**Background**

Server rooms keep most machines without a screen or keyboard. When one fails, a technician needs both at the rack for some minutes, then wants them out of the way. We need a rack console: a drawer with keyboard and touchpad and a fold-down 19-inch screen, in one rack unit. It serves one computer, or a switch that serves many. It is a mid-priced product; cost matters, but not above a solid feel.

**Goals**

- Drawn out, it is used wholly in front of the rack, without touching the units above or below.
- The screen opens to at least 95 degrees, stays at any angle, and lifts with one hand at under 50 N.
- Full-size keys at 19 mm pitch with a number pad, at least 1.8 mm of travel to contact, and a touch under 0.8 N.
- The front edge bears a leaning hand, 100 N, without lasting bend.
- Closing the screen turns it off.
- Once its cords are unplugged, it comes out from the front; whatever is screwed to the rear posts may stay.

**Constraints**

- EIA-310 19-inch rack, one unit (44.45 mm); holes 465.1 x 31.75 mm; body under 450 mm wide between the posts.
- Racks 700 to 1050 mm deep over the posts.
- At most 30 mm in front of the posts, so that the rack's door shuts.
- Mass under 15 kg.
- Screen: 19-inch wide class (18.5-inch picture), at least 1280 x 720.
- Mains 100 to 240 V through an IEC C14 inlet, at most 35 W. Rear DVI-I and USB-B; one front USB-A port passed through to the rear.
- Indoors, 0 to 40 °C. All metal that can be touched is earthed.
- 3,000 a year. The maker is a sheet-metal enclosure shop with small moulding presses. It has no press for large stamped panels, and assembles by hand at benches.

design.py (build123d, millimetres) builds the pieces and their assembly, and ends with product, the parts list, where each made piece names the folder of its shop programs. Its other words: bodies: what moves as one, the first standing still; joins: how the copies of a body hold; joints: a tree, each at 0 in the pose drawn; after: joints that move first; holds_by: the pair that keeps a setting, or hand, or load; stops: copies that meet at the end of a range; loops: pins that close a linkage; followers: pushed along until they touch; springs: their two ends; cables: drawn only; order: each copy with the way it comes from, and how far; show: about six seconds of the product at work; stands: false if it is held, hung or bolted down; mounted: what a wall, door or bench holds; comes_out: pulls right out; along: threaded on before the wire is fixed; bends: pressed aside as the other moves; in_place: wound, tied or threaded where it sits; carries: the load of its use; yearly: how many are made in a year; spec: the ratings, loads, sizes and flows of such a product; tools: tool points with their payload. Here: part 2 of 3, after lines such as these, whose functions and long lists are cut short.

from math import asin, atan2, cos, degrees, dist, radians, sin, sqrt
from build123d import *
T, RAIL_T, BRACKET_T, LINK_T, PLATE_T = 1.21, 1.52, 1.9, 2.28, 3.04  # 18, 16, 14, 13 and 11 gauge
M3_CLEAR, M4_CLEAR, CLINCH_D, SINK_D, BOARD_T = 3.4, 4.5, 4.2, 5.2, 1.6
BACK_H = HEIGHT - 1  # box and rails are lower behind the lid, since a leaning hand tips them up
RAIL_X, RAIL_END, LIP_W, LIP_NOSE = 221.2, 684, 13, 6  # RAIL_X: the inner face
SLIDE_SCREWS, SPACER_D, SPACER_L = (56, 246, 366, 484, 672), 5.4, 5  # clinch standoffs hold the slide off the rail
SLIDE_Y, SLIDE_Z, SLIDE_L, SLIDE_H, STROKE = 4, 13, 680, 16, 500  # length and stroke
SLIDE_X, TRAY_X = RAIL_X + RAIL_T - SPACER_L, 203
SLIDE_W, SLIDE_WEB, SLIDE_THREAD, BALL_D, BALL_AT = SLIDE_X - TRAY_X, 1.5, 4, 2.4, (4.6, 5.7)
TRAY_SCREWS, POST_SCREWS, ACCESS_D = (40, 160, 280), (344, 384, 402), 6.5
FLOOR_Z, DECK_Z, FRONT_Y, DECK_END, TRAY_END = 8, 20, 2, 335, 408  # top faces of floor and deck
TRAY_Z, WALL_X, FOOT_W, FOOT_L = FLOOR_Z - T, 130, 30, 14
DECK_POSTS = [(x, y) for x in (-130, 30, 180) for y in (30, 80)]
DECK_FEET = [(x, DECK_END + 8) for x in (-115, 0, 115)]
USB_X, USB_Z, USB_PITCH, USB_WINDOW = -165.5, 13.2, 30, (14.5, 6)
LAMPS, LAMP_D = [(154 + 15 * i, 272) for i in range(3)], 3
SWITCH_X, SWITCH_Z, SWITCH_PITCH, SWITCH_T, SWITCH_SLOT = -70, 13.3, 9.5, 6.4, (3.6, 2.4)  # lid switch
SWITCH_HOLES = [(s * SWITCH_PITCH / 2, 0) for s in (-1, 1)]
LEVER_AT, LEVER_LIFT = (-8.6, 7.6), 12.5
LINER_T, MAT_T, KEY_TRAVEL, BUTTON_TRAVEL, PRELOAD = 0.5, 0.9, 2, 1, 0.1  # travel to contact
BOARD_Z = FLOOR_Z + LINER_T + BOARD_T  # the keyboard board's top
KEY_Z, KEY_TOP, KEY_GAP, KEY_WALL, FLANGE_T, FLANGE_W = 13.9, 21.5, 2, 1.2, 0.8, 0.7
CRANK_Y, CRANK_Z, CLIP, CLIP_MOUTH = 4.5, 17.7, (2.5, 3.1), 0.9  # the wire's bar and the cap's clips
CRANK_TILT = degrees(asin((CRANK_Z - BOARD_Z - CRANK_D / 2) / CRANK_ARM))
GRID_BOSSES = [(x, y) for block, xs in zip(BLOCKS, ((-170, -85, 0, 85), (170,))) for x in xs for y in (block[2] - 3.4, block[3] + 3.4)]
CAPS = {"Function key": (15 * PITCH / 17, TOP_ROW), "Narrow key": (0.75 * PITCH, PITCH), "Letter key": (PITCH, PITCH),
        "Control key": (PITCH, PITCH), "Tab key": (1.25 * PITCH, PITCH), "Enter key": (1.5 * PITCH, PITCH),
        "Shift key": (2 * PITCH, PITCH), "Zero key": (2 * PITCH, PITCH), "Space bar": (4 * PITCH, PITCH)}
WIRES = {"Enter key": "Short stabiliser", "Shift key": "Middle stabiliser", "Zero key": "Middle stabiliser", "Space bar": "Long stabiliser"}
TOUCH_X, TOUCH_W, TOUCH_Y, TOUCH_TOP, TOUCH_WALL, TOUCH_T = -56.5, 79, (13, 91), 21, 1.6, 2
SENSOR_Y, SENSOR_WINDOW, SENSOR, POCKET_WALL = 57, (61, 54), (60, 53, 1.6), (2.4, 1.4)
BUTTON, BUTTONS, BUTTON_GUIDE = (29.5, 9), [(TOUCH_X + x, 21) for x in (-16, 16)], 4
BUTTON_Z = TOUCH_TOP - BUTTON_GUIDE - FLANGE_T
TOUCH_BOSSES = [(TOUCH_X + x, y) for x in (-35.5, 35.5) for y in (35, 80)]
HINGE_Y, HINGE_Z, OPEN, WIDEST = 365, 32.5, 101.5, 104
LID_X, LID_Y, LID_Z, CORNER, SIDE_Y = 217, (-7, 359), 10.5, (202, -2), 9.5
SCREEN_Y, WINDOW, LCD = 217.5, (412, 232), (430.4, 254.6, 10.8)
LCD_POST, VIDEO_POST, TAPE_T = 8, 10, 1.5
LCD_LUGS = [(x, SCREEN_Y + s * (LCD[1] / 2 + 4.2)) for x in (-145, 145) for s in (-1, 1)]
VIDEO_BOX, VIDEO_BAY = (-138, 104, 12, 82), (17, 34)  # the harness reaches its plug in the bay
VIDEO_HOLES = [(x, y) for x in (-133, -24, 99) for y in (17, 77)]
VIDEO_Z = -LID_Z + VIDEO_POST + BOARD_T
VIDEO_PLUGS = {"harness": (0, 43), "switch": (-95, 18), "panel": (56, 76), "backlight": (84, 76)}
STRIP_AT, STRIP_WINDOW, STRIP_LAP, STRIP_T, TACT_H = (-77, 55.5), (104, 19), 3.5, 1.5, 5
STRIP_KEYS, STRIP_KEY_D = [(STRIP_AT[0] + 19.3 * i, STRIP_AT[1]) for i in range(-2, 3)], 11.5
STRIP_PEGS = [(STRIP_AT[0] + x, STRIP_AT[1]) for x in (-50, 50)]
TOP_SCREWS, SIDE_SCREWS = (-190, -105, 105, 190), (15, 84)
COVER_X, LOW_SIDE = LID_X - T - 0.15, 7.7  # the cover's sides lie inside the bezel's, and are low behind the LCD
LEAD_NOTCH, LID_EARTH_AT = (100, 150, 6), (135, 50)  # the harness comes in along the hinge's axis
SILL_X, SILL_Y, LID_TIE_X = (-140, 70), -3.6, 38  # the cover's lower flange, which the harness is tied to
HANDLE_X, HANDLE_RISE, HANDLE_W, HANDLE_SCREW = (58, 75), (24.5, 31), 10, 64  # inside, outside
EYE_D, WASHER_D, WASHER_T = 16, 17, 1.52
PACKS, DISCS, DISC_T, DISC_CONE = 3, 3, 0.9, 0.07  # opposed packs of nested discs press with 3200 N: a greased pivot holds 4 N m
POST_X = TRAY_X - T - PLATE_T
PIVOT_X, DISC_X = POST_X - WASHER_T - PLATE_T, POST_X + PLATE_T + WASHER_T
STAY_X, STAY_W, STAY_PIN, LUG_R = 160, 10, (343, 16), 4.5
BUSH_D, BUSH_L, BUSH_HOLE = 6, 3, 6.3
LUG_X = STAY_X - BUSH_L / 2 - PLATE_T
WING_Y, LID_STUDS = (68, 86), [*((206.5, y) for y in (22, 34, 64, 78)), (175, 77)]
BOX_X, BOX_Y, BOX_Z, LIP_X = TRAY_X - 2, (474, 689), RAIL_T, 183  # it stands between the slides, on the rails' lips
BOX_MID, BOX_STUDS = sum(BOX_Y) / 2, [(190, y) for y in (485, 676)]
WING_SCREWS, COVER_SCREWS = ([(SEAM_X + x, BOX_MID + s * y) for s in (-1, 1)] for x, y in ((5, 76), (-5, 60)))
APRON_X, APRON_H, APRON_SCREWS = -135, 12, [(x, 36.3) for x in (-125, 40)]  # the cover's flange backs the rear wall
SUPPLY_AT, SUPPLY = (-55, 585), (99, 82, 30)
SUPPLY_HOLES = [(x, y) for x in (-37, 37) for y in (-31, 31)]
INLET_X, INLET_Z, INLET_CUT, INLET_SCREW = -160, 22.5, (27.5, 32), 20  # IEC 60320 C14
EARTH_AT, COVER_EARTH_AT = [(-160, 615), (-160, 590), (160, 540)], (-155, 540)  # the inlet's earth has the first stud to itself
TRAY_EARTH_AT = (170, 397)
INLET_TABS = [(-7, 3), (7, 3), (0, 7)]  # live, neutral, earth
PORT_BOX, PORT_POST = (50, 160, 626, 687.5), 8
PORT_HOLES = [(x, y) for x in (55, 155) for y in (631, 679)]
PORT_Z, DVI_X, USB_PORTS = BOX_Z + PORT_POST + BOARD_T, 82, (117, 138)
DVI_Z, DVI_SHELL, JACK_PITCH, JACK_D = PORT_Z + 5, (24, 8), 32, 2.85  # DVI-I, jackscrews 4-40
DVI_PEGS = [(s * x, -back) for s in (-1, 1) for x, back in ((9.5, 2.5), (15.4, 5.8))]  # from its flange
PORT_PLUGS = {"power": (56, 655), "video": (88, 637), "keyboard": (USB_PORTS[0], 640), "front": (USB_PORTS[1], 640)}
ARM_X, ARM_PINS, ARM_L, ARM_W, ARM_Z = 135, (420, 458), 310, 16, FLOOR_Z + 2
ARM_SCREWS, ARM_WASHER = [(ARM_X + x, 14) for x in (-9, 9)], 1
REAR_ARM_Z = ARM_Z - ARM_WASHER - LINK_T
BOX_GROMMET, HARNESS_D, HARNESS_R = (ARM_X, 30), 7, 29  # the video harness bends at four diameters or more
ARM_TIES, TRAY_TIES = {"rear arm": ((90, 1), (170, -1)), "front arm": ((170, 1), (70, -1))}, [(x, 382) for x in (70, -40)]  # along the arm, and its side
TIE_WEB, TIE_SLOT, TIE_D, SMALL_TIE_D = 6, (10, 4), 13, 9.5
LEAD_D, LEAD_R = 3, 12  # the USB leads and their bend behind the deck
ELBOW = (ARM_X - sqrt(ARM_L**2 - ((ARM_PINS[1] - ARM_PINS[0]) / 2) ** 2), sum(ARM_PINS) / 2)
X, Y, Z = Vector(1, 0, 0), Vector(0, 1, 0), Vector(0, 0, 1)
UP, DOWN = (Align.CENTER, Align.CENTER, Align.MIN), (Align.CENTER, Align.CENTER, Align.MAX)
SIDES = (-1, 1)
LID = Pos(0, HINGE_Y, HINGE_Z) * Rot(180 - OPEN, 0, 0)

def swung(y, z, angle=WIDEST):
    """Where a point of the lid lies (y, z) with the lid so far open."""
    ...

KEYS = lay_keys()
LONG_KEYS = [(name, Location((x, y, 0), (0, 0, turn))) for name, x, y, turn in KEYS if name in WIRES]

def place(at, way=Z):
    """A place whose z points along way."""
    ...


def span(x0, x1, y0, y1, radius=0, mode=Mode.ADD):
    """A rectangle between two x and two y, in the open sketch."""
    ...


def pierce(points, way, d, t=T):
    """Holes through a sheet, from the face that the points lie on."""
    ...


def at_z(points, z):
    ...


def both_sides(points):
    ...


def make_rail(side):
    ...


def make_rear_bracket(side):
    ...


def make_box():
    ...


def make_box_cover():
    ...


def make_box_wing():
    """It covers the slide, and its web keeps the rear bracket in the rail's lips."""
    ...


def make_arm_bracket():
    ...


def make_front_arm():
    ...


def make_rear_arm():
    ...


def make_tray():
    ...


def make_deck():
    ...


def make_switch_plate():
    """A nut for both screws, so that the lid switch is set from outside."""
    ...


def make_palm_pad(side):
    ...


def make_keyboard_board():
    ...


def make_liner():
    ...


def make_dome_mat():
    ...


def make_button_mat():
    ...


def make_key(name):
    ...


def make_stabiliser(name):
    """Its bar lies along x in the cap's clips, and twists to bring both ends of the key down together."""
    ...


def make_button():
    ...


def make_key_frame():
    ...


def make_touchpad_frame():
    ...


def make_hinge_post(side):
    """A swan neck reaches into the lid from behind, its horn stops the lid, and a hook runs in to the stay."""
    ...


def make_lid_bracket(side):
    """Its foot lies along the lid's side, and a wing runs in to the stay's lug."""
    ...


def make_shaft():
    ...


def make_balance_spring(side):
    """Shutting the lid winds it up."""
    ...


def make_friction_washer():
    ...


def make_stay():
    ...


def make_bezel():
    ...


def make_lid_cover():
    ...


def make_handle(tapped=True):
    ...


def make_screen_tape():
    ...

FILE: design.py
def make_key_strip():
    w, d = (size + 2 * STRIP_LAP for size in STRIP_WINDOW)
    face = LID_Z - T
    with BuildPart() as strip:
        with BuildSketch(Plane.XY.offset(VIDEO_Z)):
            with Locations(STRIP_AT):
                RectangleRounded(w, d, 2)
        extrude(amount=face - VIDEO_Z)
        with BuildSketch(Plane.XY.offset(VIDEO_Z)):
            with Locations(STRIP_AT):
                RectangleRounded(w - 5, d - 5, 1)
        extrude(amount=face - STRIP_T - VIDEO_Z, mode=Mode.SUBTRACT)
        with Locations(*at_z(STRIP_KEYS, face)):
            Cone(STRIP_KEY_D / 2, STRIP_KEY_D / 2 - 0.6, 0.8, align=UP)
            Cylinder(2, face - VIDEO_Z - TACT_H - 0.3, align=DOWN)  # plungers
        with Locations(*at_z(STRIP_PEGS, face)):
            Cylinder(1.5, face - VIDEO_Z + BOARD_T, align=DOWN)  # pegs
    return strip.part

def make_video_board():
    with BuildPart() as board:
        with BuildSketch() as outline:
            span(*VIDEO_BOX)
            span(-VIDEO_BAY[0], VIDEO_BAY[0], 0, VIDEO_BAY[1], mode=Mode.SUBTRACT)
            fillet(outline.vertices(), 2)
            with Locations(*VIDEO_HOLES, *STRIP_PEGS):
                Circle(1.6, mode=Mode.SUBTRACT)
        extrude(amount=BOARD_T)
    return board.part


def make_port_board():
    with BuildPart() as board:
        with BuildSketch():
            span(*PORT_BOX, 2)
            with Locations(*PORT_HOLES):
                Circle(1.6, mode=Mode.SUBTRACT)
            with Locations(*[(DVI_X + x, BOX_Y[1] - T + y) for x, y in DVI_PEGS]):
                Circle(1, mode=Mode.SUBTRACT)
        extrude(amount=BOARD_T)
    return board.part


# Bought units

def slide_holes(ys, d):
    pierce([(-SLIDE_W, y - SLIDE_Y, 0) for y in ys], X, d, 2 * SLIDE_W)


def make_slide_channel(outer):
    """Outer or inner member of the ball slide, its back at x = 0. The outer has collars tapped M3, and holes that pass the inner's screws."""
    deep, h = SLIDE_W / 2 - 0.5, SLIDE_H / 2
    with BuildPart() as channel:
        with BuildSketch(Plane.XZ) as section:
            span(0, deep, -h, h)
            fillet(section.vertices(), 1.2)
            span(SLIDE_WEB, deep - 1, 1.5 - h, h - 1.5, mode=Mode.SUBTRACT)
            span(SLIDE_WEB, deep, 2.6 - h, h - 2.6, mode=Mode.SUBTRACT)
            with Locations(*[(BALL_AT[0], s * BALL_AT[1]) for s in SIDES]):
                Circle(BALL_D / 2 + 0.05, mode=Mode.SUBTRACT)
        extrude(amount=-SLIDE_L)
        if outer:
            with Locations(*[place((0, y - SLIDE_Y, 0), X) for y in SLIDE_SCREWS]):
                Cylinder(2.4, SLIDE_THREAD, align=UP)
            slide_holes(SLIDE_SCREWS, 3)
        slide_holes(TRAY_SCREWS + POST_SCREWS, ACCESS_D if outer else M3_CLEAR)
    return channel.part


def make_slide_middle():
    x, z = SLIDE_W / 2 - BALL_AT[0], BALL_AT[1]
    with BuildPart() as middle:
        with BuildSketch(Plane.XZ):
            Rectangle(2 * x + 2, 2 * z - 1.4)
            with Locations((-x, 0), (x, 0)):
                Rectangle(2 * x - 2.4, 2 * z - 4, mode=Mode.SUBTRACT)
            with GridLocations(2 * x, 2 * z, 2, 2):
                Circle(BALL_D / 2)  # rows of balls
        extrude(amount=-SLIDE_L)
        slide_holes(TRAY_SCREWS + POST_SCREWS, ACCESS_D)
    return middle.part


def make_lcd():
    with BuildPart() as lcd:
        with Locations((0, SCREEN_Y)):
            Box(*LCD, align=UP)
        with BuildSketch():
            with Locations(*LCD_LUGS):
                RectangleRounded(10, 9, 1)
                Circle(M3_CLEAR / 2, mode=Mode.SUBTRACT)
        extrude(amount=1)
    return lcd.part


def make_sensor():
    with BuildPart() as sensor:
        Box(*SENSOR, align=DOWN)
    return sensor.part


def make_usb_socket():
    with BuildPart() as socket:
        with BuildSketch():
            SlotOverall(USB_PITCH + 9, 9)
        extrude(amount=-7)
        Box(18, 9, 30, align=DOWN)
        Box(12.5, 5.1, 9, align=DOWN, mode=Mode.SUBTRACT)  # USB-A
        with Locations((0, 1.1, -0.5)):
            Box(11.1, 1.8, 9, align=DOWN)
        pierce([(s * USB_PITCH / 2, 0, 0) for s in SIDES], -Z, 3, 6)
    return socket.part


def make_dvi_socket():
    """DVI-I, Molex 74320: its flange at z = 0, its underside on the board."""
    with BuildPart() as socket:
        Box(36.8, 2 * (DVI_Z - PORT_Z), 11.5, align=DOWN)
        with BuildSketch():
            RectangleRounded(*DVI_SHELL, 1.5)
            RectangleRounded(DVI_SHELL[0] - 1, DVI_SHELL[1] - 1, 1, mode=Mode.SUBTRACT)
            RectangleRounded(DVI_SHELL[0] - 1.6, DVI_SHELL[1] - 1.6, 0.7)
        extrude(amount=6.5)
        with Locations(*[place((x, PORT_Z - DVI_Z, z), -Y) for x, z in DVI_PEGS]):
            Cylinder(0.85, 2.6, align=UP)
        pierce([(s * JACK_PITCH / 2, 0, 0) for s in SIDES], -Z, JACK_D, 5)
    return socket.part


def make_jack_post():
    with BuildPart() as post:
        with BuildSketch():
            RegularPolygon(4.75 / 2, 6, major_radius=False)
        extrude(amount=4.8)
        Cylinder(JACK_D / 2, 4.8, align=DOWN)
        pierce([(0, 0, 4.8)], -Z, JACK_D, 4)
    return post.part


def make_light_pipe():
    with BuildPart() as pipe:
        Cylinder(LAMP_D / 2 - 0.05, 8.5, align=DOWN)
        Cone(2, 1.5, 0.5, align=UP)
        with BuildSketch(Plane.XZ):  # barbs
            Polygon((-LAMP_D / 2 - 0.3, -T - 0.1), (LAMP_D / 2 + 0.3, -T - 0.1), (1, -5), (-1, -5), align=None)
        extrude(amount=0.3, both=True)
    return pipe.part


def make_switch_case():
    with BuildPart() as case:
        with BuildSketch():
            span(-9.9, 9.9, -2.9, 7.3, 0.4)
            with Locations(*SWITCH_HOLES):
                Circle(1.15, mode=Mode.SUBTRACT)
        extrude(amount=SWITCH_T)
        with Locations((*LEVER_AT, SWITCH_T / 2)):
            Cylinder(0.65, 3.8, mode=Mode.SUBTRACT)
        with Locations(*[(x, -2, 0) for x in (-8.3, 0, 8.3)]):
            Box(1.6, 0.5, 4, align=DOWN)  # right-angle tags
    return case.part


def make_switch_lever():
    with BuildPart() as lever:
        with Locations(Location((*LEVER_AT, SWITCH_T / 2), (0, 0, LEVER_LIFT))):
            Cylinder(0.6, 3.6)
            with Locations((8, 0, 0)):
                Box(16, 0.3, 3.6)
    return lever.part

def terminal(i):
    """The supply's screws: live, neutral, earth, minus, plus."""
    return SUPPLY[0] / 2 - 8.5, 7.75 - SUPPLY[1] / 2 + 9.5 * i, SUPPLY[2] - 10.5


def make_supply():
    l, w, h = SUPPLY
    with BuildPart() as supply:
        Box(l, w, 1.5, align=UP)
        with Locations((-8.5, 0, 0)):
            Box(l - 17, w, h, align=UP)
        with Locations((l / 2 - 9.5, terminal(2)[1], 0)):
            Box(15, 49, h - 13, align=UP)
            with GridLocations(0, 9.5, 1, 6):
                Box(15, 1.5, h - 5, align=UP)
        with Locations(*map(terminal, range(5))):
            Cylinder(3.3, 2.5, align=DOWN)
        with Locations((-8.5, 0, h)):
            with GridLocations(8, 8, 8, 8):
                Cylinder(2.5, 2, mode=Mode.SUBTRACT)
        pierce(at_z(SUPPLY_HOLES, 0), Z, 3, 2)
    return supply.part


def make_terminal_cover():
    with BuildPart() as cover:
        with Locations((SUPPLY[0] / 2, terminal(2)[1], SUPPLY[2] - 0.5)):
            for size in ((16.7, 49, 1.2), (1.2, 49, 7)):
                Box(*size, align=(Align.MAX, Align.CENTER, Align.MAX))
    return cover.part


def make_inlet():
    w, h = INLET_CUT
    with BuildPart() as inlet:
        with BuildSketch():
            RectangleRounded(31, 36, 2)
            with GridLocations(2 * INLET_SCREW, 0, 2, 1):
                Circle(5)
            make_hull()
        extrude(amount=3)
        with Locations(*[(s * INLET_SCREW, 0, 3) for s in SIDES]):
            CounterSinkHole(M3_CLEAR / 2, 3.2, counter_sink_angle=90)
        with BuildSketch():
            RectangleRounded(w - 0.4, h - 0.4, 2.3)
        extrude(amount=-24)
        with BuildSketch(Plane.XY.offset(3)):
            with Locations((0, 5)):
                Polygon((-12.3, -8.3), (12.3, -8.3), (12.3, 3.3), (7.3, 8.3), (-7.3, 8.3), (-12.3, 3.3), align=None)
        extrude(amount=-16.5, mode=Mode.SUBTRACT)
        for (x, y), length in zip(INLET_TABS, (12.5, 12.5, 15.5)):  # earth makes first
            with Locations((x, y, -14)):
                Box(2, 4, length, align=UP)
        with Locations(*at_z(INLET_TABS, -24)):
            Box(0.8, 6.3, 8, align=DOWN)
        with BuildSketch(Plane.XY.offset(3)):  # the drawer holds a 5 x 20 fuse, T 2 A, in the live pole
            span(-12, 12, -14.2, -6.2)
            span(-11.5, 11.5, -13.7, -6.7, mode=Mode.SUBTRACT)
        extrude(amount=-1.5, mode=Mode.SUBTRACT)
    return inlet.part


def make_ring_terminal():
    with BuildPart() as ring:
        with BuildSketch():
            Circle(4)
            span(0, 7, -2, 2)
            Circle(2.15, mode=Mode.SUBTRACT)
        extrude(amount=0.75)
        with Locations(place((6.2, 0, 1.65), X)):
            Cylinder(1.65, 10.8, align=UP)
    return ring.part

def make_grommet(hole, bore, across):
    with BuildPart() as grommet:
        with Locations((0, 0, 1), (0, 0, -2.5)):
            Cylinder(across / 2, 2)
        fillet(grommet.edges().filter_by(GeomType.CIRCLE), 0.8)
        Cylinder(hole / 2, 1.5, align=DOWN)
        Cylinder(bore / 2, 8, mode=Mode.SUBTRACT)
    return grommet.part


def make_tie(bundle):
    """Closed round a bundle that runs along x."""
    r = bundle / 2
    with BuildPart() as tie:
        with BuildSketch(Plane.YZ):
            for size, mode in ((r + 1, Mode.ADD), (r, Mode.SUBTRACT)):
                Circle(size, mode=mode)
                span(0, size, 0, size, mode=mode)
        extrude(amount=1.25, both=True)
        with Locations((0, r + 0.5, r)):
            Box(4.7, 5, 3.6, align=UP)
    return tie.part


def make_disc_spring():
    with BuildPart() as disc:
        with BuildSketch(Plane.XZ):
            Polygon((8, 0), (8, DISC_T), (4.1, DISC_T + DISC_CONE), (4.1, DISC_CONE), align=None)
        revolve(axis=Axis.Z)
    return disc.part


def make_ring(d, bore, length):
    """Spacer, bush or washer."""
    with BuildPart() as ring:
        Cylinder(d / 2, length, align=UP)
        Hole(bore / 2)
    return ring.part


def make_standoff(length, depth, hole=CLINCH_D, bore=3):
    with BuildPart() as standoff:
        Cylinder(hole / 2 + 0.04, length, align=UP)
        pierce([(0, 0, length)], -Z, bore, depth)
    return standoff.part


def make_screw(d, length, head_d, head_h, socket):
    """A screw with a rounded head."""
    with BuildPart() as screw:
        Cylinder(head_d / 2, head_h, align=UP)
        fillet(screw.edges().sort_by(Axis.Z)[-1], 0.75 * head_h)
        Cylinder(d / 2, length, align=DOWN)
        with BuildSketch(Plane.XY.offset(head_h)):
            RegularPolygon(socket / 2, 6, major_radius=False)
        extrude(amount=-0.65 * head_h, mode=Mode.SUBTRACT)
    return screw.part


def make_flat_screw(length, head_d=SINK_D, neck_d=M3_CLEAR):
    with BuildPart() as screw:
        Cone(neck_d / 2, head_d / 2, (head_d - neck_d) / 2, align=DOWN)
        Cylinder(1.5, length, align=DOWN)
        for turn in (0, 90):
            Box(2.6, 0.6, 1, (0, 0, turn), DOWN, Mode.SUBTRACT)
    return screw.part


def make_nut(d, flats, height, collar_h=0):
    with BuildPart() as nut:
        with BuildSketch():
            RegularPolygon(flats / 2, 6, major_radius=False)
        extrude(amount=height)
        Cylinder(0.47 * flats, height + collar_h, align=UP)
        Hole(d / 2)
    return nut.part


def make_clinch_nut():
    with BuildPart() as nut:
        Cylinder(3.15, 1.5, align=UP)
        Cylinder(CLINCH_D / 2, 0.9, align=DOWN)
        Hole(1.5)
    return nut.part


def make_stud(length):
    with BuildPart() as stud:
        Cylinder(2, length, align=UP)
    return stud.part


def arm_place(pin_y, z):
    return Location((ARM_X, pin_y, z), (0, 0, degrees(atan2(ELBOW[1] - pin_y, ELBOW[0] - ARM_X))))


def pivot_place(side, x):
    return LID * Plane(origin=(side * x, 0, 0), x_dir=Y, z_dir=side * X).location


BOLT = swung(0, LID_Z, OPEN)
STAY_WAY = Vector(0, STAY_PIN[0] - BOLT[0], STAY_PIN[1] - BOLT[1]).normalized()
ARMS = {"front arm": arm_place(ARM_PINS[0], ARM_Z), "rear arm": arm_place(ARM_PINS[1], REAR_ARM_Z)}
ARM_BUSHES = [(ARM_X, ARM_PINS[0], ARM_Z), (*ELBOW, ARM_Z), (ARM_X, ARM_PINS[1], REAR_ARM_Z)]
ARM_BOLTS = [(ARM_X, ARM_PINS[0], TRAY_Z), (*ELBOW, REAR_ARM_Z), (ARM_X, ARM_PINS[1], REAR_ARM_Z - ARM_WASHER - BRACKET_T)]
ARM_WASHERS = [(ARM_X, ARM_PINS[0], FLOOR_Z)] + [(x, y, z + dz) for dz in (-ARM_WASHER, BUSH_L) for x, y, z in ARM_BUSHES]
TIE_Z, SMALL_TIE_Z = (sqrt(d**2 - TIE_WEB**2) / 2 for d in (TIE_D, SMALL_TIE_D))
TIE_PLACES = [ARMS[arm] * Pos(x, s * (TIE_WEB + TIE_SLOT[1]) / 2, TIE_Z) for arm, ties in ARM_TIES.items() for x, s in ties]
TRAY_TIE_PLACES = [Pos(x, y, TRAY_Z + SMALL_TIE_Z) for x, y in TRAY_TIES]
CRANK_PLACES = [at * Location((0, CRANK_Y, CRANK_Z), (CRANK_TILT, 0, 0)) for _, at in LONG_KEYS]
DISC_PACK = DISCS * DISC_T + DISC_CONE
DISC_PLACES = [Location((0, 0, (pack + pack % 2) * DISC_PACK), (180 * (pack % 2), 0, 0)) * Pos(0, 0, i * DISC_T)
               for pack in range(PACKS) for i in sorted(range(DISCS), reverse=pack % 2)]
DVI_PLACE = Plane(origin=(DVI_X, BOX_Y[1] - T, DVI_Z), x_dir=-X, z_dir=Y).location
SUPPLY_PLACE = Location((*SUPPLY_AT, BOX_Z + T), (0, 0, 180))
INLET_PLACE = Plane(origin=(INLET_X, BOX_Y[1], INLET_Z), x_dir=-X, z_dir=Y).location
SWITCH_PLACE = Plane(origin=(SWITCH_X, DECK_END + SWITCH_T, SWITCH_Z), x_dir=X, z_dir=-Y).location
EARTHS = [*(Pos(x, y, BOX_Z + T) for x, y in EARTH_AT), Location((*COVER_EARTH_AT, BACK_H - T), (180, 0, 0)), Pos(*TRAY_EARTH_AT, FLOOR_Z),
          LID * Pos(*LID_EARTH_AT, T - LID_Z)]
RING_TURNS = [(90,), (0, -90), (-110,), (-90,), (180, 215), (-90,)]  # the ring terminals on each stud
EARTH_RINGS = [at * Location((0, 0, 0.5 + 0.75 * i), (0, 0, turn)) for at, turns in zip(EARTHS, RING_TURNS) for i, turn in enumerate(turns)]
BOX_NUTS = [place((x, y, BACK_H - 2 * T), -Z) for x, y in both_sides(WING_SCREWS + COVER_SCREWS)] + [place((x, BOX_Y[0] + T, z), Y) for x, z in ARM_SCREWS]
BOX_NUTS += [INLET_PLACE * place((s * INLET_SCREW, 0, -T), -Z) for s in SIDES] + [place((x, BOX_Y[1] - 2 * T, z), -Y) for x, z in APRON_SCREWS]
TRAY_NUTS = [place((x, y, TRAY_Z), -Z) for x, y in DECK_FEET] + [place((s * (TRAY_X - T), y, SLIDE_Z), -s * X) for s in SIDES for y in TRAY_SCREWS]
BEZEL_SCREWS = [LID * place((x, LID_Y[1], 0), Y) for x in TOP_SCREWS] + [LID * place((s * LID_X, y, 0), s * X) for s in SIDES for y in SIDE_SCREWS]
COVER_NUTS = [at * place((0, 0, -depth), -Z) for at, depth in zip(BEZEL_SCREWS, 4 * [2 * T] + 4 * [LID_X - COVER_X + T])]

if __name__ == "__main__":
    caps = {name: make_key(name) for name in CAPS}
    keys = {kind: [Location((x, y, KEY_Z), (0, 0, turn)) * caps[kind] for name, x, y, turn in KEYS if name == kind] for kind in CAPS}
    cranks = {kind: [at * make_stabiliser(name) for (name, _), at in zip(LONG_KEYS, CRANK_PLACES) if WIRES[name] == kind] for kind in WIRES.values()}
    outer, middle, inner = make_slide_channel(outer=True), make_slide_middle(), make_slide_channel(outer=False)
    wing, button, stay, shaft, washer, disc = make_box_wing(), make_button(), make_stay(), make_shaft(), make_friction_washer(), make_disc_spring()
    m3x4, m3x5, m3x6, m3x8 = (make_screw(3, length, 5.7, 1.65, 2) for length in (4, 5, 6, 8))
    m4x6, m4x12, m4x14, m4x16 = (make_screw(4, length, 7.6, 2.2, 2.5) for length in (6, 12, 14, 16))
    m2x10, tapping, flat = make_screw(2, 10, 3.8, 2, 1.5), make_screw(2.9, 9.5, 5.5, 2.4, 2), make_flat_screw(5)
    m4_nut, m4_lock, m8_thin, clinch = make_nut(4, 7, 3.2), make_nut(4, 7, 3.2, 1.8), make_nut(8, 13, 4), make_clinch_nut()
    spacer, bush, large_washer = make_standoff(SPACER_L, SPACER_L, SPACER_D, 3.6), make_ring(BUSH_D, 4.2, BUSH_L), make_ring(12, 4.3, ARM_WASHER)
    post8, post10, post12 = make_standoff(LCD_POST, 4), make_standoff(VIDEO_POST, 4), make_standoff(DECK_Z - FLOOR_Z, 5)
    pipe, ring, tie, small_tie, jack = make_light_pipe(), make_ring_terminal(), make_tie(TIE_D), make_tie(SMALL_TIE_D), make_jack_post()
    stud8, stud10, m3_toothed, m4_toothed = make_stud(8), make_stud(10), make_ring(6, 3.2, 0.4), make_ring(8, 4.3, 0.5)
    assembly = Compound(children=[
        make_rail(-1),  # Left rail-1
        make_rail(1),  # Right rail-1
        make_rear_bracket(-1),  # Left rear bracket-1
        make_rear_bracket(1),  # Right rear bracket-1
        *[place((s * (RAIL_X + RAIL_T), y, SLIDE_Z), -s * X) * spacer for s in SIDES for y in SLIDE_SCREWS],  # Spacer
        *[place((s * (RAIL_X + RAIL_T), y, SLIDE_Z), s * X) * m3x8 for s in SIDES for y in SLIDE_SCREWS],  # Slide screw
        *[Pos(x, y, 0) * stud8 for x, y in both_sides(BOX_STUDS)],  # Rail stud
        *[Pos(x, y, BOX_Z + T) * m4_toothed for x, y in both_sides(BOX_STUDS)],  # Rail toothed washer
        *[Pos(x, y, BOX_Z + T + 0.5) * m4_nut for x, y in both_sides(BOX_STUDS)],  # Rail nut
        *[Location((s * SLIDE_X, SLIDE_Y, SLIDE_Z), (0, 90 + 90 * s, 0)) * outer for s in SIDES],  # Slide outer member
        *[Pos(s * (TRAY_X + SLIDE_W / 2), SLIDE_Y, SLIDE_Z) * middle for s in SIDES],  # Slide middle member
        *[Location((s * TRAY_X, SLIDE_Y, SLIDE_Z), (0, 90 - 90 * s, 0)) * inner for s in SIDES],  # Slide inner member
        make_box(),  # Box-1
        *[at * clinch for at in BOX_NUTS],  # Box nut
        make_box_cover(),  # Box cover-1
        *[Location((0, BOX_MID, 0), (0, 0, 90 - 90 * s)) * Pos(0, -BOX_MID, 0) * wing for s in SIDES],  # Box wing
        *[Pos(x, y, BACK_H) * flat for x, y in both_sides(WING_SCREWS) + both_sides(COVER_SCREWS)],  # Box screw
        *[place((x, BOX_Y[1], z), Y) * m3x5 for x, z in APRON_SCREWS],  # Rear wall screw
        SUPPLY_PLACE * make_supply(),  # Power supply-1
        SUPPLY_PLACE * make_terminal_cover(),  # Terminal cover-1
        *[SUPPLY_PLACE * place((x, y, -T), -Z) * make_flat_screw(3) for x, y in SUPPLY_HOLES],  # Supply screw
        INLET_PLACE * make_inlet(),  # Mains inlet-1
        *[INLET_PLACE * Pos(s * INLET_SCREW, 0, 3.16) * make_flat_screw(6, 6.72, 3) for s in SIDES],  # Inlet screw
        *[at * Pos(0, 0, -T) * stud8 for at in EARTHS],  # Earth stud
        *[at * m4_toothed for at in EARTHS],  # Earth toothed washer
        *[at * ring for at in EARTH_RINGS],  # Earth ring terminal
        *[at * Pos(0, 0, 0.5 + 0.75 * len(turns)) * m4_nut for at, turns in zip(EARTHS, RING_TURNS)],  # Earth nut
        *[Pos(x, y, BOX_Z) * post8 for x, y in PORT_HOLES],  # Port standoff
        Pos(0, 0, PORT_Z - BOARD_T) * make_port_board(),  # Port board-1
        *[Pos(x, y, PORT_Z) * m3x5 for x, y in PORT_HOLES],  # Port screw
        DVI_PLACE * make_dvi_socket(),  # DVI socket-1
        *[DVI_PLACE * Pos(s * JACK_PITCH / 2, 0, T) * jack for s in SIDES],  # Jack post
        place((BOX_GROMMET[0], BOX_Y[0], BOX_GROMMET[1]), -Y) * make_grommet(16, 12, 21),  # Box grommet-1
        Location((BOX_GROMMET[0], BOX_Y[0] + 5.85, BOX_GROMMET[1]), (0, 0, 90)) * make_tie(11),  # Box tie-1
        make_arm_bracket(),  # Arm bracket-1
        *[place((x, BOX_Y[0] - BRACKET_T, z), -Y) * m3x6 for x, z in ARM_SCREWS],  # Arm bracket screw
        ARMS["front arm"] * make_front_arm(),  # Front cable arm-1
        ARMS["rear arm"] * make_rear_arm(),  # Rear cable arm-1
        *[place(at, -Z) * m4x14 for at in ARM_BOLTS],  # Arm bolt
        *[Pos(at) * large_washer for at in ARM_WASHERS],  # Arm washer
        *[Pos(at) * bush for at in ARM_BUSHES],  # Arm bush
        *[Pos(x, y, z + LINK_T) * make_ring(12, 6.4, 0.5) for x, y, z in ARM_BUSHES],  # Arm wave washer
        *[Pos(x, y, z + BUSH_L + ARM_WASHER) * m4_lock for x, y, z in ARM_BUSHES],  # Arm nut
        *[at * tie for at in TIE_PLACES],  # Harness tie
        *[at * small_tie for at in TRAY_TIE_PLACES],  # Tray tie
        make_tray(),  # Tray-1
        *[at * clinch for at in TRAY_NUTS],  # Tray nut
        *[place((s * (TRAY_X + SLIDE_WEB), y, SLIDE_Z), s * X) * m3x5 for s in SIDES for y in TRAY_SCREWS],  # Tray screw
        Pos(0, 0, FLOOR_Z) * make_liner(),  # Liner-1
        Pos(0, 0, BOARD_Z - BOARD_T) * make_keyboard_board(),  # Keyboard board-1
        Pos(0, 0, BOARD_Z) * make_dome_mat(),  # Dome mat-1
        make_key_frame(),  # Key frame-1
        *keys["Function key"],  # Function key
        *keys["Narrow key"],  # Narrow key
        *keys["Letter key"],  # Letter key
        *keys["Control key"],  # Control key
        *keys["Tab key"],  # Tab key
        *keys["Enter key"],  # Enter key
        *keys["Shift key"],  # Shift key
        *keys["Zero key"],  # Zero key
        *keys["Space bar"],  # Space bar
        *cranks["Short stabiliser"],  # Short stabiliser
        *cranks["Middle stabiliser"],  # Middle stabiliser
        *cranks["Long stabiliser"],  # Long stabiliser
        make_touchpad_frame(),  # Touchpad frame-1
        Pos(TOUCH_X, SENSOR_Y, TOUCH_TOP - TOUCH_T) * make_sensor(),  # Touchpad sensor-1
        Pos(0, 0, BOARD_Z) * make_button_mat(),  # Button mat-1
        *[Pos(x, y, BUTTON_Z) * button for x, y in BUTTONS],  # Touchpad button
        *[place((x, y, TRAY_Z), -Z) * tapping for x, y in GRID_BOSSES + TOUCH_BOSSES],  # Keyboard screw
        make_deck(),  # Deck-1
        *[place((x, y, DECK_Z), -Z) * post12 for x, y in DECK_POSTS],  # Deck standoff
        *[place((x, y, TRAY_Z), -Z) * m3x5 for x, y in DECK_POSTS],  # Deck front screw
        *[Pos(x, y, FLOOR_Z + T) * m3_toothed for x, y in DECK_FEET],  # Deck toothed washer
        *[Pos(x, y, FLOOR_Z + T + 0.4) * m3x5 for x, y in DECK_FEET],  # Deck rear screw
        make_palm_pad(-1),  # Left palm pad-1
        make_palm_pad(1),  # Right palm pad-1
        *[Pos(x, y, DECK_Z) * pipe for x, y in LAMPS],  # Lock light pipe
        Location((USB_X, FRONT_Y + T, USB_Z), (90, 0, 0)) * make_usb_socket(),  # USB socket-1
        *[place((USB_X + s * USB_PITCH / 2, FRONT_Y, USB_Z), -Y) * flat for s in SIDES],  # USB screw
        SWITCH_PLACE * make_switch_case(),  # Lid switch-1
        SWITCH_PLACE * make_switch_lever(),  # Lid switch lever-1
        *[SWITCH_PLACE * place((x, y, 0), -Z) * m2x10 for x, y in SWITCH_HOLES],  # Switch screw
        SWITCH_PLACE * Pos(0, 0, SWITCH_T + T) * make_switch_plate(),  # Switch plate-1
        make_hinge_post(-1),  # Left hinge post-1
        make_hinge_post(1),  # Right hinge post-1

        *[place((s * (TRAY_X + SLIDE_WEB), y, SLIDE_Z), s * X) * m3x6 for s in SIDES for y in POST_SCREWS],  # Hinge screw
        LID * make_lid_bracket(-1),  # Left lid bracket-1
        LID * make_lid_bracket(1),  # Right lid bracket-1
        *[pivot_place(s, PIVOT_X) * shaft for s in SIDES],  # Pivot shaft
        *[pivot_place(s, x - WASHER_T) * washer for s in SIDES for x in (POST_X, DISC_X)],  # Friction washer
        *[pivot_place(s, DISC_X) * at * disc for s in SIDES for at in DISC_PLACES],  # Disc spring
        *[pivot_place(s, DISC_X + PACKS * DISC_PACK) * m8_thin for s in SIDES],  # Pivot nut
        make_balance_spring(-1),  # Left balance spring-1
        make_balance_spring(1),  # Right balance spring-1
        *[Plane(origin=(s * STAY_X, *BOLT), x_dir=STAY_WAY, z_dir=X).location * stay for s in SIDES],  # Stay
        *[place((s * STAY_X - BUSH_L / 2, *at), X) * bush for at in (BOLT, STAY_PIN) for s in SIDES],  # Stay bush
        *[place((s * (STAY_X + BUSH_L / 2), *BOLT), s * X) * m4x16 for s in SIDES],  # Stay bolt
        *[place((s * LUG_X, *BOLT), -s * X) * bush for s in SIDES],  # Stay spacer
        *[place((s * (LUG_X - BUSH_L), *BOLT), -s * X) * m4_lock for s in SIDES],  # Stay nut
        *[place((s * (STAY_X - BUSH_L / 2), *STAY_PIN), -s * X) * m4x12 for s in SIDES],  # Stay screw
        *[place((s * (STAY_X + BUSH_L / 2 + PLATE_T), *STAY_PIN), s * X) * m4_lock for s in SIDES],  # Post nut
        LID * make_lid_cover(),  # Lid cover-1
        *[at * clinch for at in COVER_NUTS],  # Cover nut
        *[LID * Pos(x, y, -LID_Z) * stud10 for x, y in both_sides(LID_STUDS)],  # Lid stud
        *[LID * Pos(x, y, T + PLATE_T - LID_Z) * m4_lock for x, y in both_sides(LID_STUDS)],  # Lid nut

        *[LID * Pos(x, y, -LID_Z) * post8 for x, y in LCD_LUGS],  # LCD standoff
        LID * Pos(0, 0, LCD_POST - LID_Z) * make_lcd(),  # LCD-1
        *[LID * Pos(x, y, LCD_POST - LID_Z + 1) * m3x4 for x, y in LCD_LUGS],  # LCD screw
        LID * Pos(0, SCREEN_Y, LCD_POST - LID_Z + LCD[2]) * make_screen_tape(),  # Screen tape-1
        *[LID * Pos(x, y, -LID_Z) * post10 for x, y in VIDEO_HOLES],  # Video standoff
        LID * Pos(0, 0, VIDEO_Z - BOARD_T) * make_video_board(),  # Video board-1
        *[LID * Pos(x, y, VIDEO_Z) * m3x5 for x, y in VIDEO_HOLES],  # Video screw
        LID * make_key_strip(),  # Key strip-1
        LID * make_bezel(),  # Bezel-1
        *[at * flat for at in BEZEL_SCREWS],  # Bezel screw
        LID * Location((LID_TIE_X, SILL_Y + SMALL_TIE_Z, 0), (-90, 0, 0)) * small_tie,  # Lid tie-1
        LID * Pos(0, LID_Y[1] - T, -HANDLE_W / 2) * make_handle(),  # Handle-1
        *[LID * place((s * HANDLE_SCREW, LID_Y[1] - 2 * T, 0), -Y) * m4_toothed for s in SIDES],  # Handle toothed washer
        *[LID * place((s * HANDLE_SCREW, LID_Y[1] - 2 * T - 0.5, 0), -Y) * m4x6 for s in SIDES],  # Handle screw
    ])


def copies(name, *numbers):
    """copies("Pin", 3) names Pin-1 to Pin-3, copies("Pin", 2, 3) Pin-2 and Pin-3."""
    return [f"{name}-{i}" for i in range(numbers[0] if len(numbers) > 1 else 1, numbers[-1] + 1)]


def one(*names):
    return [f"{name}-1" for name in names]


def put(names, way=None, travel=30):
    return {"put": names, "from": list(way), "travel": travel} if way else {"put": names}


def made(material, finish, *names, folder=None):
    return {name: {"folder": folder or name.lower().replace(" ", "_"), "material": material, "finish": finish} for name in names}


def bought(what, *names, **more):
    return {name: {"bought": what, **more} for name in names}


def thread(d, start, end, male=False):
    return {"male": male, "d": d, "pitch": {JACK_D: 0.635, 3: 0.5, 4: 0.7}[d], "from": list(start), "to": list(end)}


def standoff(length, depth, *names):
    return bought(f"flush clinch standoff M3 x {length}, closed end, thread {depth} deep", *names, material="zinc steel", finish=BLACK, grams=round(0.093 * length, 2),
                  threads=[thread(3, (0, 0, length), (0, 0, length - depth))])


def locking_screw(d, length, *names):
    return bought(f"button head screw M{d} x {length} with nylon locking patch", *names, material="steel", finish="blackened steel",
                  grams=round(0.009 * d**2 * length, 1), threads=[thread(d, (0, 0, 0), (0, 0, -length), True)])


def flat_screw(length, *names):
    return bought(f"undercut countersunk screw M3 x {length}, head 5.2 x 0.9, cross recess", *names, material="steel", finish="blackened steel",
                  grams=0.05 * (length + 1), threads=[thread(3, (0, 0, -0.9), (0, 0, -length), True)])


def slide_member(name, grams, holes=()):
    return bought("ball slide 16 x 14.7 x 680, three members, opens 500, with hold-in detent and lock-out, 30 kg a pair", name,
                  material="zinc steel", finish="zinc steel", grams=grams,
                  threads=[thread(3, (0, y - SLIDE_Y, 0), (SLIDE_THREAD, y - SLIDE_Y, 0)) for y in holes])


def in_lid(x, y, z):
    return list((LID * Pos(x, y, z)).position)


def on(where, at):
    return list((where * Pos(at)).position)


def share(name, i, count):
    """The copies of the i-th side."""
    return copies(name, count * (i - 1) + 1, count * i)


def in_turn(names, way, travel=30):
    return [put([name], way, travel) for name in names]


def hinge_steps(i, hand):
    """One pivot with its spring and stay, built and set on the bench."""
    out = SIDES[i - 1] * X
    return {"group": f"{hand} hinge", "steps": [
        put(one(f"{hand} lid bracket")), {"group": f"{hand} stay", "steps": [put([f"Stay-{i}"]), put([f"Stay bush-{i}", f"Stay bush-{i + 2}"], out)]},
        put([f"@{hand} stay"], -Y, 60), put([f"Stay bolt-{i}"], out, 20), *in_turn([f"Stay spacer-{i}", f"Stay nut-{i}"], -out),
        put(one(f"{hand} balance spring"), -LID_UP, 90), put([f"Pivot shaft-{i}"], -out, 70),
        *in_turn([f"Friction washer-{2 * i - 1}", f"{hand} hinge post-1", f"Friction washer-{2 * i}", *share("Disc spring", i, PACKS * DISCS), f"Pivot nut-{i}"], out, 60),
        put([f"Stay screw-{i}"], -out), put([f"Post nut-{i}"], out, 10)]}


def side_steps(i, hand):
    """The slide goes onto the tray and the hinge post, the rail onto the slide."""
    out = SIDES[i - 1] * X
    return [put([f"Slide {member} member-{i}" for member in ("outer", "middle", "inner")], out), put(share("Tray screw", i, 3) + share("Hinge screw", i, 3), out),
            {"group": f"{hand} rail", "steps": [put(one(f"{hand} rail")), put(share("Spacer", i, 5), out), put(share("Rail stud", i, 2), -Z)]},
            {"put": [f"@{hand} rail"], "path": [[0, 0, -5], list(50 * out)]}, put(share("Slide screw", i, 5), out)]


def earth_steps(i, way):
    """Toothed washer, ring terminals and nut go onto the i-th earth stud."""
    first = sum(map(len, RING_TURNS[:i - 1]))
    return in_turn([f"Earth toothed washer-{i}", *copies("Earth ring terminal", first + 1, first + len(RING_TURNS[i - 1])), f"Earth nut-{i}"], way, 50)


def arm_pivot(i):
    return [f"Arm {name}-{n}" for name, n in (("bolt", i), ("washer", i + 1), ("bush", i), ("wave washer", i), ("washer", i + 4), ("nut", i))]


def wire(d, colour, *through):
    return {"d": d, "finish": f"{colour} plastic", "through": [[body, list(at), list(way)] for body, at, way in through]}


def barrel(i, sign=1, body="frame"):
    """Where a wire leaves (or enters) an earth ring terminal."""
    at = EARTH_RINGS[i]
    return body, on(at, (17, 0, 1.65)), sign * (Vector(on(at, X)) - at.position)


def bight(body, centre, start, toward, *angles):
    """Points of the harness where it bends round a centre."""
    return [(body, Vector(centre) + (start * cos(a) + toward * sin(a)) * HARNESS_R, toward * cos(a) - start * sin(a)) for a in map(radians, angles)]


def along_arm(across=0, up=0):
    """Out of the box's grommet, along the cable arm and round its elbow, to the loop behind the hinge."""
    x, z, front, elbow = BOX_GROMMET[0], BOX_GROMMET[1] - 1.4, BOX_Y[0] - 3, (ELBOW[0] + 45, ELBOW[1], 25)
    tied = [(arm, at.position, s * (Vector(on(at, X)) - at.position)) for at, (arm, s) in zip(TIE_PLACES, 2 * [("rear arm", 1)] + 2 * [("front arm", -1)])]
    route = [("frame", (x, BOX_Y[0] + 12, z), -Y), ("frame", (x, front, z), -Y), *bight("rear arm", (x - HARNESS_R, front, z), X, -Y, 90), *tied[:2],
             *bight("rear arm", elbow, Y, -X, 0, 60), *bight("front arm", elbow, Y, -X, 120, 180), *tied[2:], *bight("front arm", LOOP, LOOP_WAY, X, 0)]
    return [(body, Vector(at) + Z.cross(way) * across + Z * up, way) for body, at, way in route]


def usb_lead(plug, across, *end):
    x, y = PORT_PLUGS[plug]
    return wire(LEAD_D, "black", ("frame", (x, y, PORT_Z), Z), ("frame", (x, y - 18, PORT_Z + 18), -Y), *along_arm(across, 4.5), *end)


def keyboard_loop():
    """Through the tray's first tie, which keeps the arm's pull off the keyboard's plug, and back to the end of the deck's wall."""
    x, y, z = TRAY_TIE_PLACES[0].position - Y * LEAD_D
    return [("drawer", (x, y, z), -X), ("drawer", (x - LEAD_R, y - LEAD_R, z), -Y), *[("drawer", (at, y - 2 * LEAD_R, z), X) for at in (x, WALL_X - LEAD_R)]]


def switch_wire(x, z):
    """From a tag of the lid switch through the tray's ties, and with the harness into the lid."""
    return wire(1, "grey", ("drawer", on(SWITCH_PLACE, (x, -2, -4)), Y), *[("drawer", at.position + Y * 2.5 + Z * (1.5 + z), X) for at in TRAY_TIE_PLACES[::-1]],
                ("drawer", (LOOP.X + 14, HINGE_Y + 9, 20 + z), Vector(0, -0.7, 0.7)), ("lid", in_lid(LOOP.X - 10, 0, 4 + z), -X),
                *[("lid", in_lid(x, z, 4), -X) for x in (LID_TIE_X, VIDEO_PLUGS["switch"][0] + 12)],
                ("lid", in_lid(VIDEO_PLUGS["switch"][0] + z, VIDEO_PLUGS["switch"][1], VIDEO_Z + 1), LID_UP))


BLACK, DARK, LIGHT = "#3a3b3d paint", "#77787a plastic", "#b9b8b6 plastic"
DC01, S235, S355 = "steel DC01", "mild steel S235", "structural steel S355"
LID_UP, LID_OUT = (Vector(in_lid(*way)) - LID.position for way in (Y, Z))
KEY_COPIES = [f"{key[0]}-{sum(other[0] == key[0] for other in KEYS[:i + 1])}" for i, key in enumerate(KEYS)]
LOOP_WAY = Vector(0, cos(radians(9)), -sin(radians(9)))
LOOP = Vector(ARM_X - HARNESS_R - 1, HINGE_Y, HINGE_Z) + LOOP_WAY * HARNESS_R  # from here the harness lies on the hinge's axis, so that the lid only twists it
TYPED = ["Enter key-2", "Space bar-1", "Letter key-16"]
LONG_COPIES = [copy for copy, key in zip(KEY_COPIES, KEYS) if key[0] in WIRES]
CRANK_COPIES = [f"{WIRES[name]}-{sum(WIRES[other] == WIRES[name] for other, _ in LONG_KEYS[:i + 1])}" for i, (name, _) in enumerate(LONG_KEYS)]
CLIPPED = list(zip(LONG_COPIES, CRANK_COPIES))
CRANKS = {key.lower().replace("-", " "): (crank, at) for (key, crank), at in zip(CLIPPED, CRANK_PLACES) if key in TYPED}
PRESSED = {name.lower().replace("-", " "): (name, (x, y), KEY_TRAVEL, "Dome mat-1") for name, (_, x, y, _) in zip(KEY_COPIES, KEYS) if name in TYPED}
PRESSED |= {f"button {i}": (f"Touchpad button-{i}", at, BUTTON_TRAVEL, "Button mat-1") for i, at in enumerate(BUTTONS, 1)}
HANDS, HALF_OUT = list(zip(("left", "right"), SIDES)), {"left slide": STROKE / 2, "right slide": STROKE / 2}
TERMINALS = [on(SUPPLY_PLACE, terminal(i)) for i in range(5)]
TABS = [on(INLET_PLACE, (x, y, -32)) for x, y in INLET_TABS]
LEVER_PIN = on(SWITCH_PLACE, (*LEVER_AT, SWITCH_T / 2))
LID_PRESSED = copies("Lid stud", 10) + copies("LCD standoff", 4) + copies("Video standoff", 6) + ["Earth stud-6"]
EARTH_PARTS = {body: [f"Earth {name}-{i}" for name in ("stud", "toothed washer", "nut")] + copies("Earth ring terminal", *rings)
               for body, i, rings in (("drawer", 5, (6, 7)), ("lid", 6, (8, 8)))}

product = {
    "name": "1U rack console with 19-inch LCD",
    "yearly": 3000,
    "pieces": {
        **made(DC01, BLACK, "Left rail", "Right rail", "Box", "Box cover", "Box wing", "Tray", "Bezel", "Lid cover"), **made(DC01, "#55565a paint", "Deck"),
        **made(S355, "blackened steel", "Left rear bracket", "Right rear bracket"), **made(S235, "zinc steel", "Switch plate"), **made(S235, "nickel", "Stay"),
        **made("spring steel", "phosphated, dark grey", "Left balance spring", "Right balance spring", "Friction washer"),
        **made("stainless steel 304", "stainless steel", "Short stabiliser", "Middle stabiliser", "Long stabiliser"),
        **made(S235, "blackened steel", "Arm bracket", "Front cable arm", "Rear cable arm"),
        **made(S355, "blackened steel", "Left hinge post", "Right hinge post", "Left lid bracket", "Right lid bracket"),
        **made("steel C45", "zinc steel", "Pivot shaft"), **made("zinc", "chrome", "Handle"),
        **made("ABS", LIGHT, "Narrow key", "Letter key", "Space bar"), **made("ABS", LIGHT, "Zero key", folder="shift_key"),
        **made("ABS", DARK, "Function key", "Tab key", "Enter key", "Shift key", "Key frame"), **made("ABS", DARK, "Control key", folder="letter_key"),
        **made("ABS", "#606164 plastic", "Touchpad frame", "Touchpad button"),
        **made("silicone", "white rubber", "Dome mat", "Button mat"), **made("silicone", "#606164 rubber", "Key strip"),
        **made("rubber EPDM", "#454547 rubber", "Left palm pad", "Right palm pad"), **made("PC", "black plastic", "Liner"),
        **made("foam", "black foam", "Screen tape"), **made("FR4", "green", "Keyboard board", "Video board", "Port board"),
        **slide_member("Slide outer member", 220, SLIDE_SCREWS), **slide_member("Slide middle member", 240), **slide_member("Slide inner member", 210),
        **bought("TFT LCD module 18.5 in, 1366 x 768, LED backlight, 12 V 14 W", "LCD", material="glass", finish="#d5e2ee plastic", grams=1500),
        **bought("capacitive touchpad module 60 x 53, PS/2, 5 V", "Touchpad sensor", material="FR4", finish="#a9b6c2 plastic", grams=12),
        **bought("enclosed power supply 12 V 50 W, 4.2 A, 99 x 82 x 30", "Power supply", material="aluminium", finish="aluminium", grams=230,
                 threads=[thread(3, (x, y, 0), (x, y, 2)) for x, y in SUPPLY_HOLES]),
        **bought("enclosed power supply 12 V 50 W, 4.2 A, 99 x 82 x 30", "Terminal cover", material="pc", finish="clear", grams=1.5),
        **bought("IEC appliance inlet C14, 10 A, with fuse, screwed, 6.3 mm tabs", "Mains inlet", material="pa6", finish="black plastic", grams=18),
        **bought("panel-mount USB-A socket on a lead, brass inserts M3 at 30", "USB socket", material="pvc", finish="#3a3b3d plastic", grams=10,
                 threads=[thread(3, (s * USB_PITCH / 2, 0, 0), (s * USB_PITCH / 2, 0, -6)) for s in SIDES]),
        **bought("subminiature microswitch with lever, 20 x 10, right-angle tags", "Lid switch", material="pbt", finish="black plastic", grams=1.6),
        **bought("subminiature microswitch with lever, 20 x 10, right-angle tags", "Lid switch lever", material="stainless steel 301", finish="stainless steel", grams=0.15),
        **bought("barbed light pipe 3 x 8.5", "Lock light pipe", material="pc", finish="#9fd6a4 plastic", grams=0.1),
        **bought("disc spring 16 x 8.2 x 0.9, 1.25 high when free, squeezed to 1070 N", "Disc spring",
                 material="spring steel 51CrV4", finish="phosphated, dark grey", grams=1.05),
        **bought("split rubber grommet for a 16 mm hole, 16 x 12, 1.5 mm panel", "Box grommet", material="rubber", finish="black rubber", grams=1.4, flexible=True),
        **bought("DVI-I socket, right-angle, Molex 74320, inserts 4-40", "DVI socket", material="brass", finish="nickel", grams=7,
                 threads=[thread(JACK_D, (s * JACK_PITCH / 2, 0, 0), (s * JACK_PITCH / 2, 0, -5)) for s in SIDES]),
        **bought("jack post 4-40, 4.75 across flats, 4.8 + 4.8", "Jack post", material="brass", finish="nickel", grams=0.7,
                 threads=[thread(JACK_D, (0, 0, 0), (0, 0, -4.8), True)]),
        **bought("crimp ring terminal M4, bare, 0.5-1.5 mm2", "Earth ring terminal", material="copper, tinned", finish="tin", grams=0.6),
        **bought("toothed lock washer DIN 6798 A 4.3", "Earth toothed washer", "Rail toothed washer", "Handle toothed washer",
                 material="spring steel", finish="zinc steel", grams=0.15),
        **bought("flush clinch standoff, unthreaded, 3.6 x 5.4 x 5", "Spacer", material="zinc steel", finish=BLACK, grams=0.5),
        **bought("steel spacer sleeve 4.2 x 6 x 3", "Arm bush", "Stay bush", "Stay spacer", material="zinc steel", finish="zinc steel", grams=0.3),
        **bought("toothed lock washer DIN 6798 A 3.2", "Deck toothed washer", material="spring steel", finish="zinc steel", grams=0.05),
        **bought("large or penny washer ISO7093 M4, 12 x 1, zinc steel", "Arm washer", material="mild steel", finish="zinc steel", grams=0.77),
        **bought("cable tie 2.5 x 100, nylon, 80 N", "Harness tie", "Tray tie", "Box tie", "Lid tie", material="pa66", finish="black plastic", grams=0.3, flexible=True),
        **flat_screw(5, "Box screw", "USB screw", "Bezel screw"), **flat_screw(3, "Supply screw"),
        **locking_screw(3, 5, "Tray screw"), **locking_screw(3, 8, "Slide screw"), **locking_screw(3, 6, "Hinge screw", "Arm bracket screw"),
        **locking_screw(4, 6, "Handle screw"),
        **standoff(8, 4, "Port standoff", "LCD standoff"), **standoff(10, 4, "Video standoff"), **standoff(12, 5, "Deck standoff"),
        **bought("ISO4762 M2x10", "Switch screw"), **bought("ISO10642 M3x6", "Inlet screw"),
        **bought("ISO7380 M3x4", "LCD screw"), **bought("ISO7380 M3x5", "Port screw", "Deck front screw", "Deck rear screw", "Video screw"),
        **bought("ISO7380 M3x5", "Rear wall screw", finish="blackened steel"), **bought("ISO7380 M4x12", "Stay screw"), **bought("ISO7380 M4x14", "Arm bolt"),
        **bought("ISO7380 M4x16", "Stay bolt", finish="zinc steel"), **bought("TAPPING 2.9x9.5", "Keyboard screw"), **bought("DIN137 M6", "Arm wave washer"),
        **bought("CLINCH M3", "Box nut", "Tray nut", "Cover nut"),
        **bought("STUD M4x8", "Earth stud", "Rail stud"), **bought("STUD M4x10", "Lid stud", finish=BLACK), **bought("ISO4032 M4", "Earth nut", "Rail nut"),
        **bought("ISO10511 M4", "Stay nut", "Post nut", "Lid nut", "Arm nut", finish="zinc steel"),
        **bought("ISO4035 M8", "Pivot nut"),  # set with thread locker
    },

    "bodies": {
        "frame": one("Left rail", "Right rail", "Box"),
        "left bracket": one("Left rear bracket"), "right bracket": one("Right rear bracket"),
        "left slide": ["Slide middle member-1"], "right slide": ["Slide middle member-2"],
        "drawer": one("Tray", "Liner", "Keyboard board", "Dome mat", "Key frame", "Touchpad frame", "Touchpad sensor", "Button mat", "Deck", "Left palm pad",
                      "Right palm pad", "USB socket", "Lid switch", "Switch plate", "Left hinge post", "Right hinge post", "Arm washer") + arm_pivot(1)
        + copies("Slide inner member", 2) + copies("Tray screw", 6) + copies("Tray nut", 9) + copies("Keyboard screw", 14) + copies("Deck standoff", 6)
        + copies("Deck front screw", 6) + copies("Deck rear screw", 3) + copies("Lock light pipe", 3) + copies("USB screw", 2) + copies("Switch screw", 2)
        + copies("Hinge screw", 6) + copies("Stay bush", 3, 4) + copies("Stay screw", 2) + copies("Post nut", 2)
        + copies("Tray tie", 2) + copies("Deck toothed washer", 3) + EARTH_PARTS["drawer"]
        + [name for key in KEY_COPIES if key not in TYPED for name in (key, *(crank for long, crank in CLIPPED if long == key))],
        "lid": one("Lid cover", "Left lid bracket", "Right lid bracket", "Left balance spring", "Right balance spring", "LCD", "Screen tape", "Video board",
                   "Key strip", "Bezel", "Lid tie", "Handle")
        + copies("Pivot shaft", 2) + copies("Friction washer", 4) + copies("Disc spring", 2 * PACKS * DISCS) + copies("Pivot nut", 2) + copies("Stay bush", 2)
        + copies("Stay bolt", 2) + copies("Stay spacer", 2) + copies("Stay nut", 2) + copies("Lid stud", 10) + copies("Lid nut", 10) + copies("Cover nut", 8)
        + copies("LCD standoff", 4) + copies("LCD screw", 4) + copies("Video standoff", 6) + copies("Video screw", 6) + copies("Bezel screw", 8)
        + copies("Handle screw", 2) + copies("Handle toothed washer", 2) + EARTH_PARTS["lid"],
        "left stay": ["Stay-1"], "right stay": ["Stay-2"], "switch lever": one("Lid switch lever"),
        "rear arm": one("Rear cable arm") + arm_pivot(2) + copies("Harness tie", 2), "front arm": one("Front cable arm") + copies("Harness tie", 3, 4),
        **{body: [name] for body, (name, *_) in PRESSED.items()}, **{f"{body} wire": [name] for body, (name, _) in CRANKS.items()},
    },
    "joins": [
        # Clinch nuts, studs and standoffs go in before the coat, and the sheet flows into a groove under the head
        *[[name, "Lid cover-1", "press"] for name in LID_PRESSED + copies("Cover nut", 8)],
        *[[name, "Box-1", "press"] for name in copies("Port standoff", 4) + copies("Box nut", 12) + copies("Earth stud", 3)],
        *[[name, "Box cover-1", "press"] for name in ["Earth stud-4", *copies("Box nut", 13, 14)]],
        *[[name, f"{hand} rail-1", "press"] for i, hand in enumerate(("Left", "Right"), 1) for name in share("Spacer", i, 5) + share("Rail stud", i, 2)],
        *[[name, "Deck-1", "press"] for name in copies("Deck standoff", 6)], *[[name, "Tray-1", "press"] for name in ["Earth stud-5", *copies("Tray nut", 9)]],
        *[[name, "Deck-1", "snap"] for name in copies("Lock light pipe", 3)], ["Box grommet-1", "Box-1", "snap"],
        *[[crank, key, "snap"] for key, crank in CLIPPED if key not in TYPED], ["DVI socket-1", "Port board-1", "solder"],
        *[[f"Harness tie-{i + 1}", one("Rear cable arm", "Front cable arm")[i // 2], "tie"] for i in range(4)],
        *[[name, "Tray-1", "tie"] for name in copies("Tray tie", 2)], ["Lid tie-1", "Lid cover-1", "tie"],
        # Self-adhesive faces
        ["Left palm pad-1", "Deck-1", "glue"], ["Right palm pad-1", "Deck-1", "glue"], ["Screen tape-1", "Bezel-1", "glue"],
        ["Touchpad sensor-1", "Touchpad frame-1", "glue"],
    ],
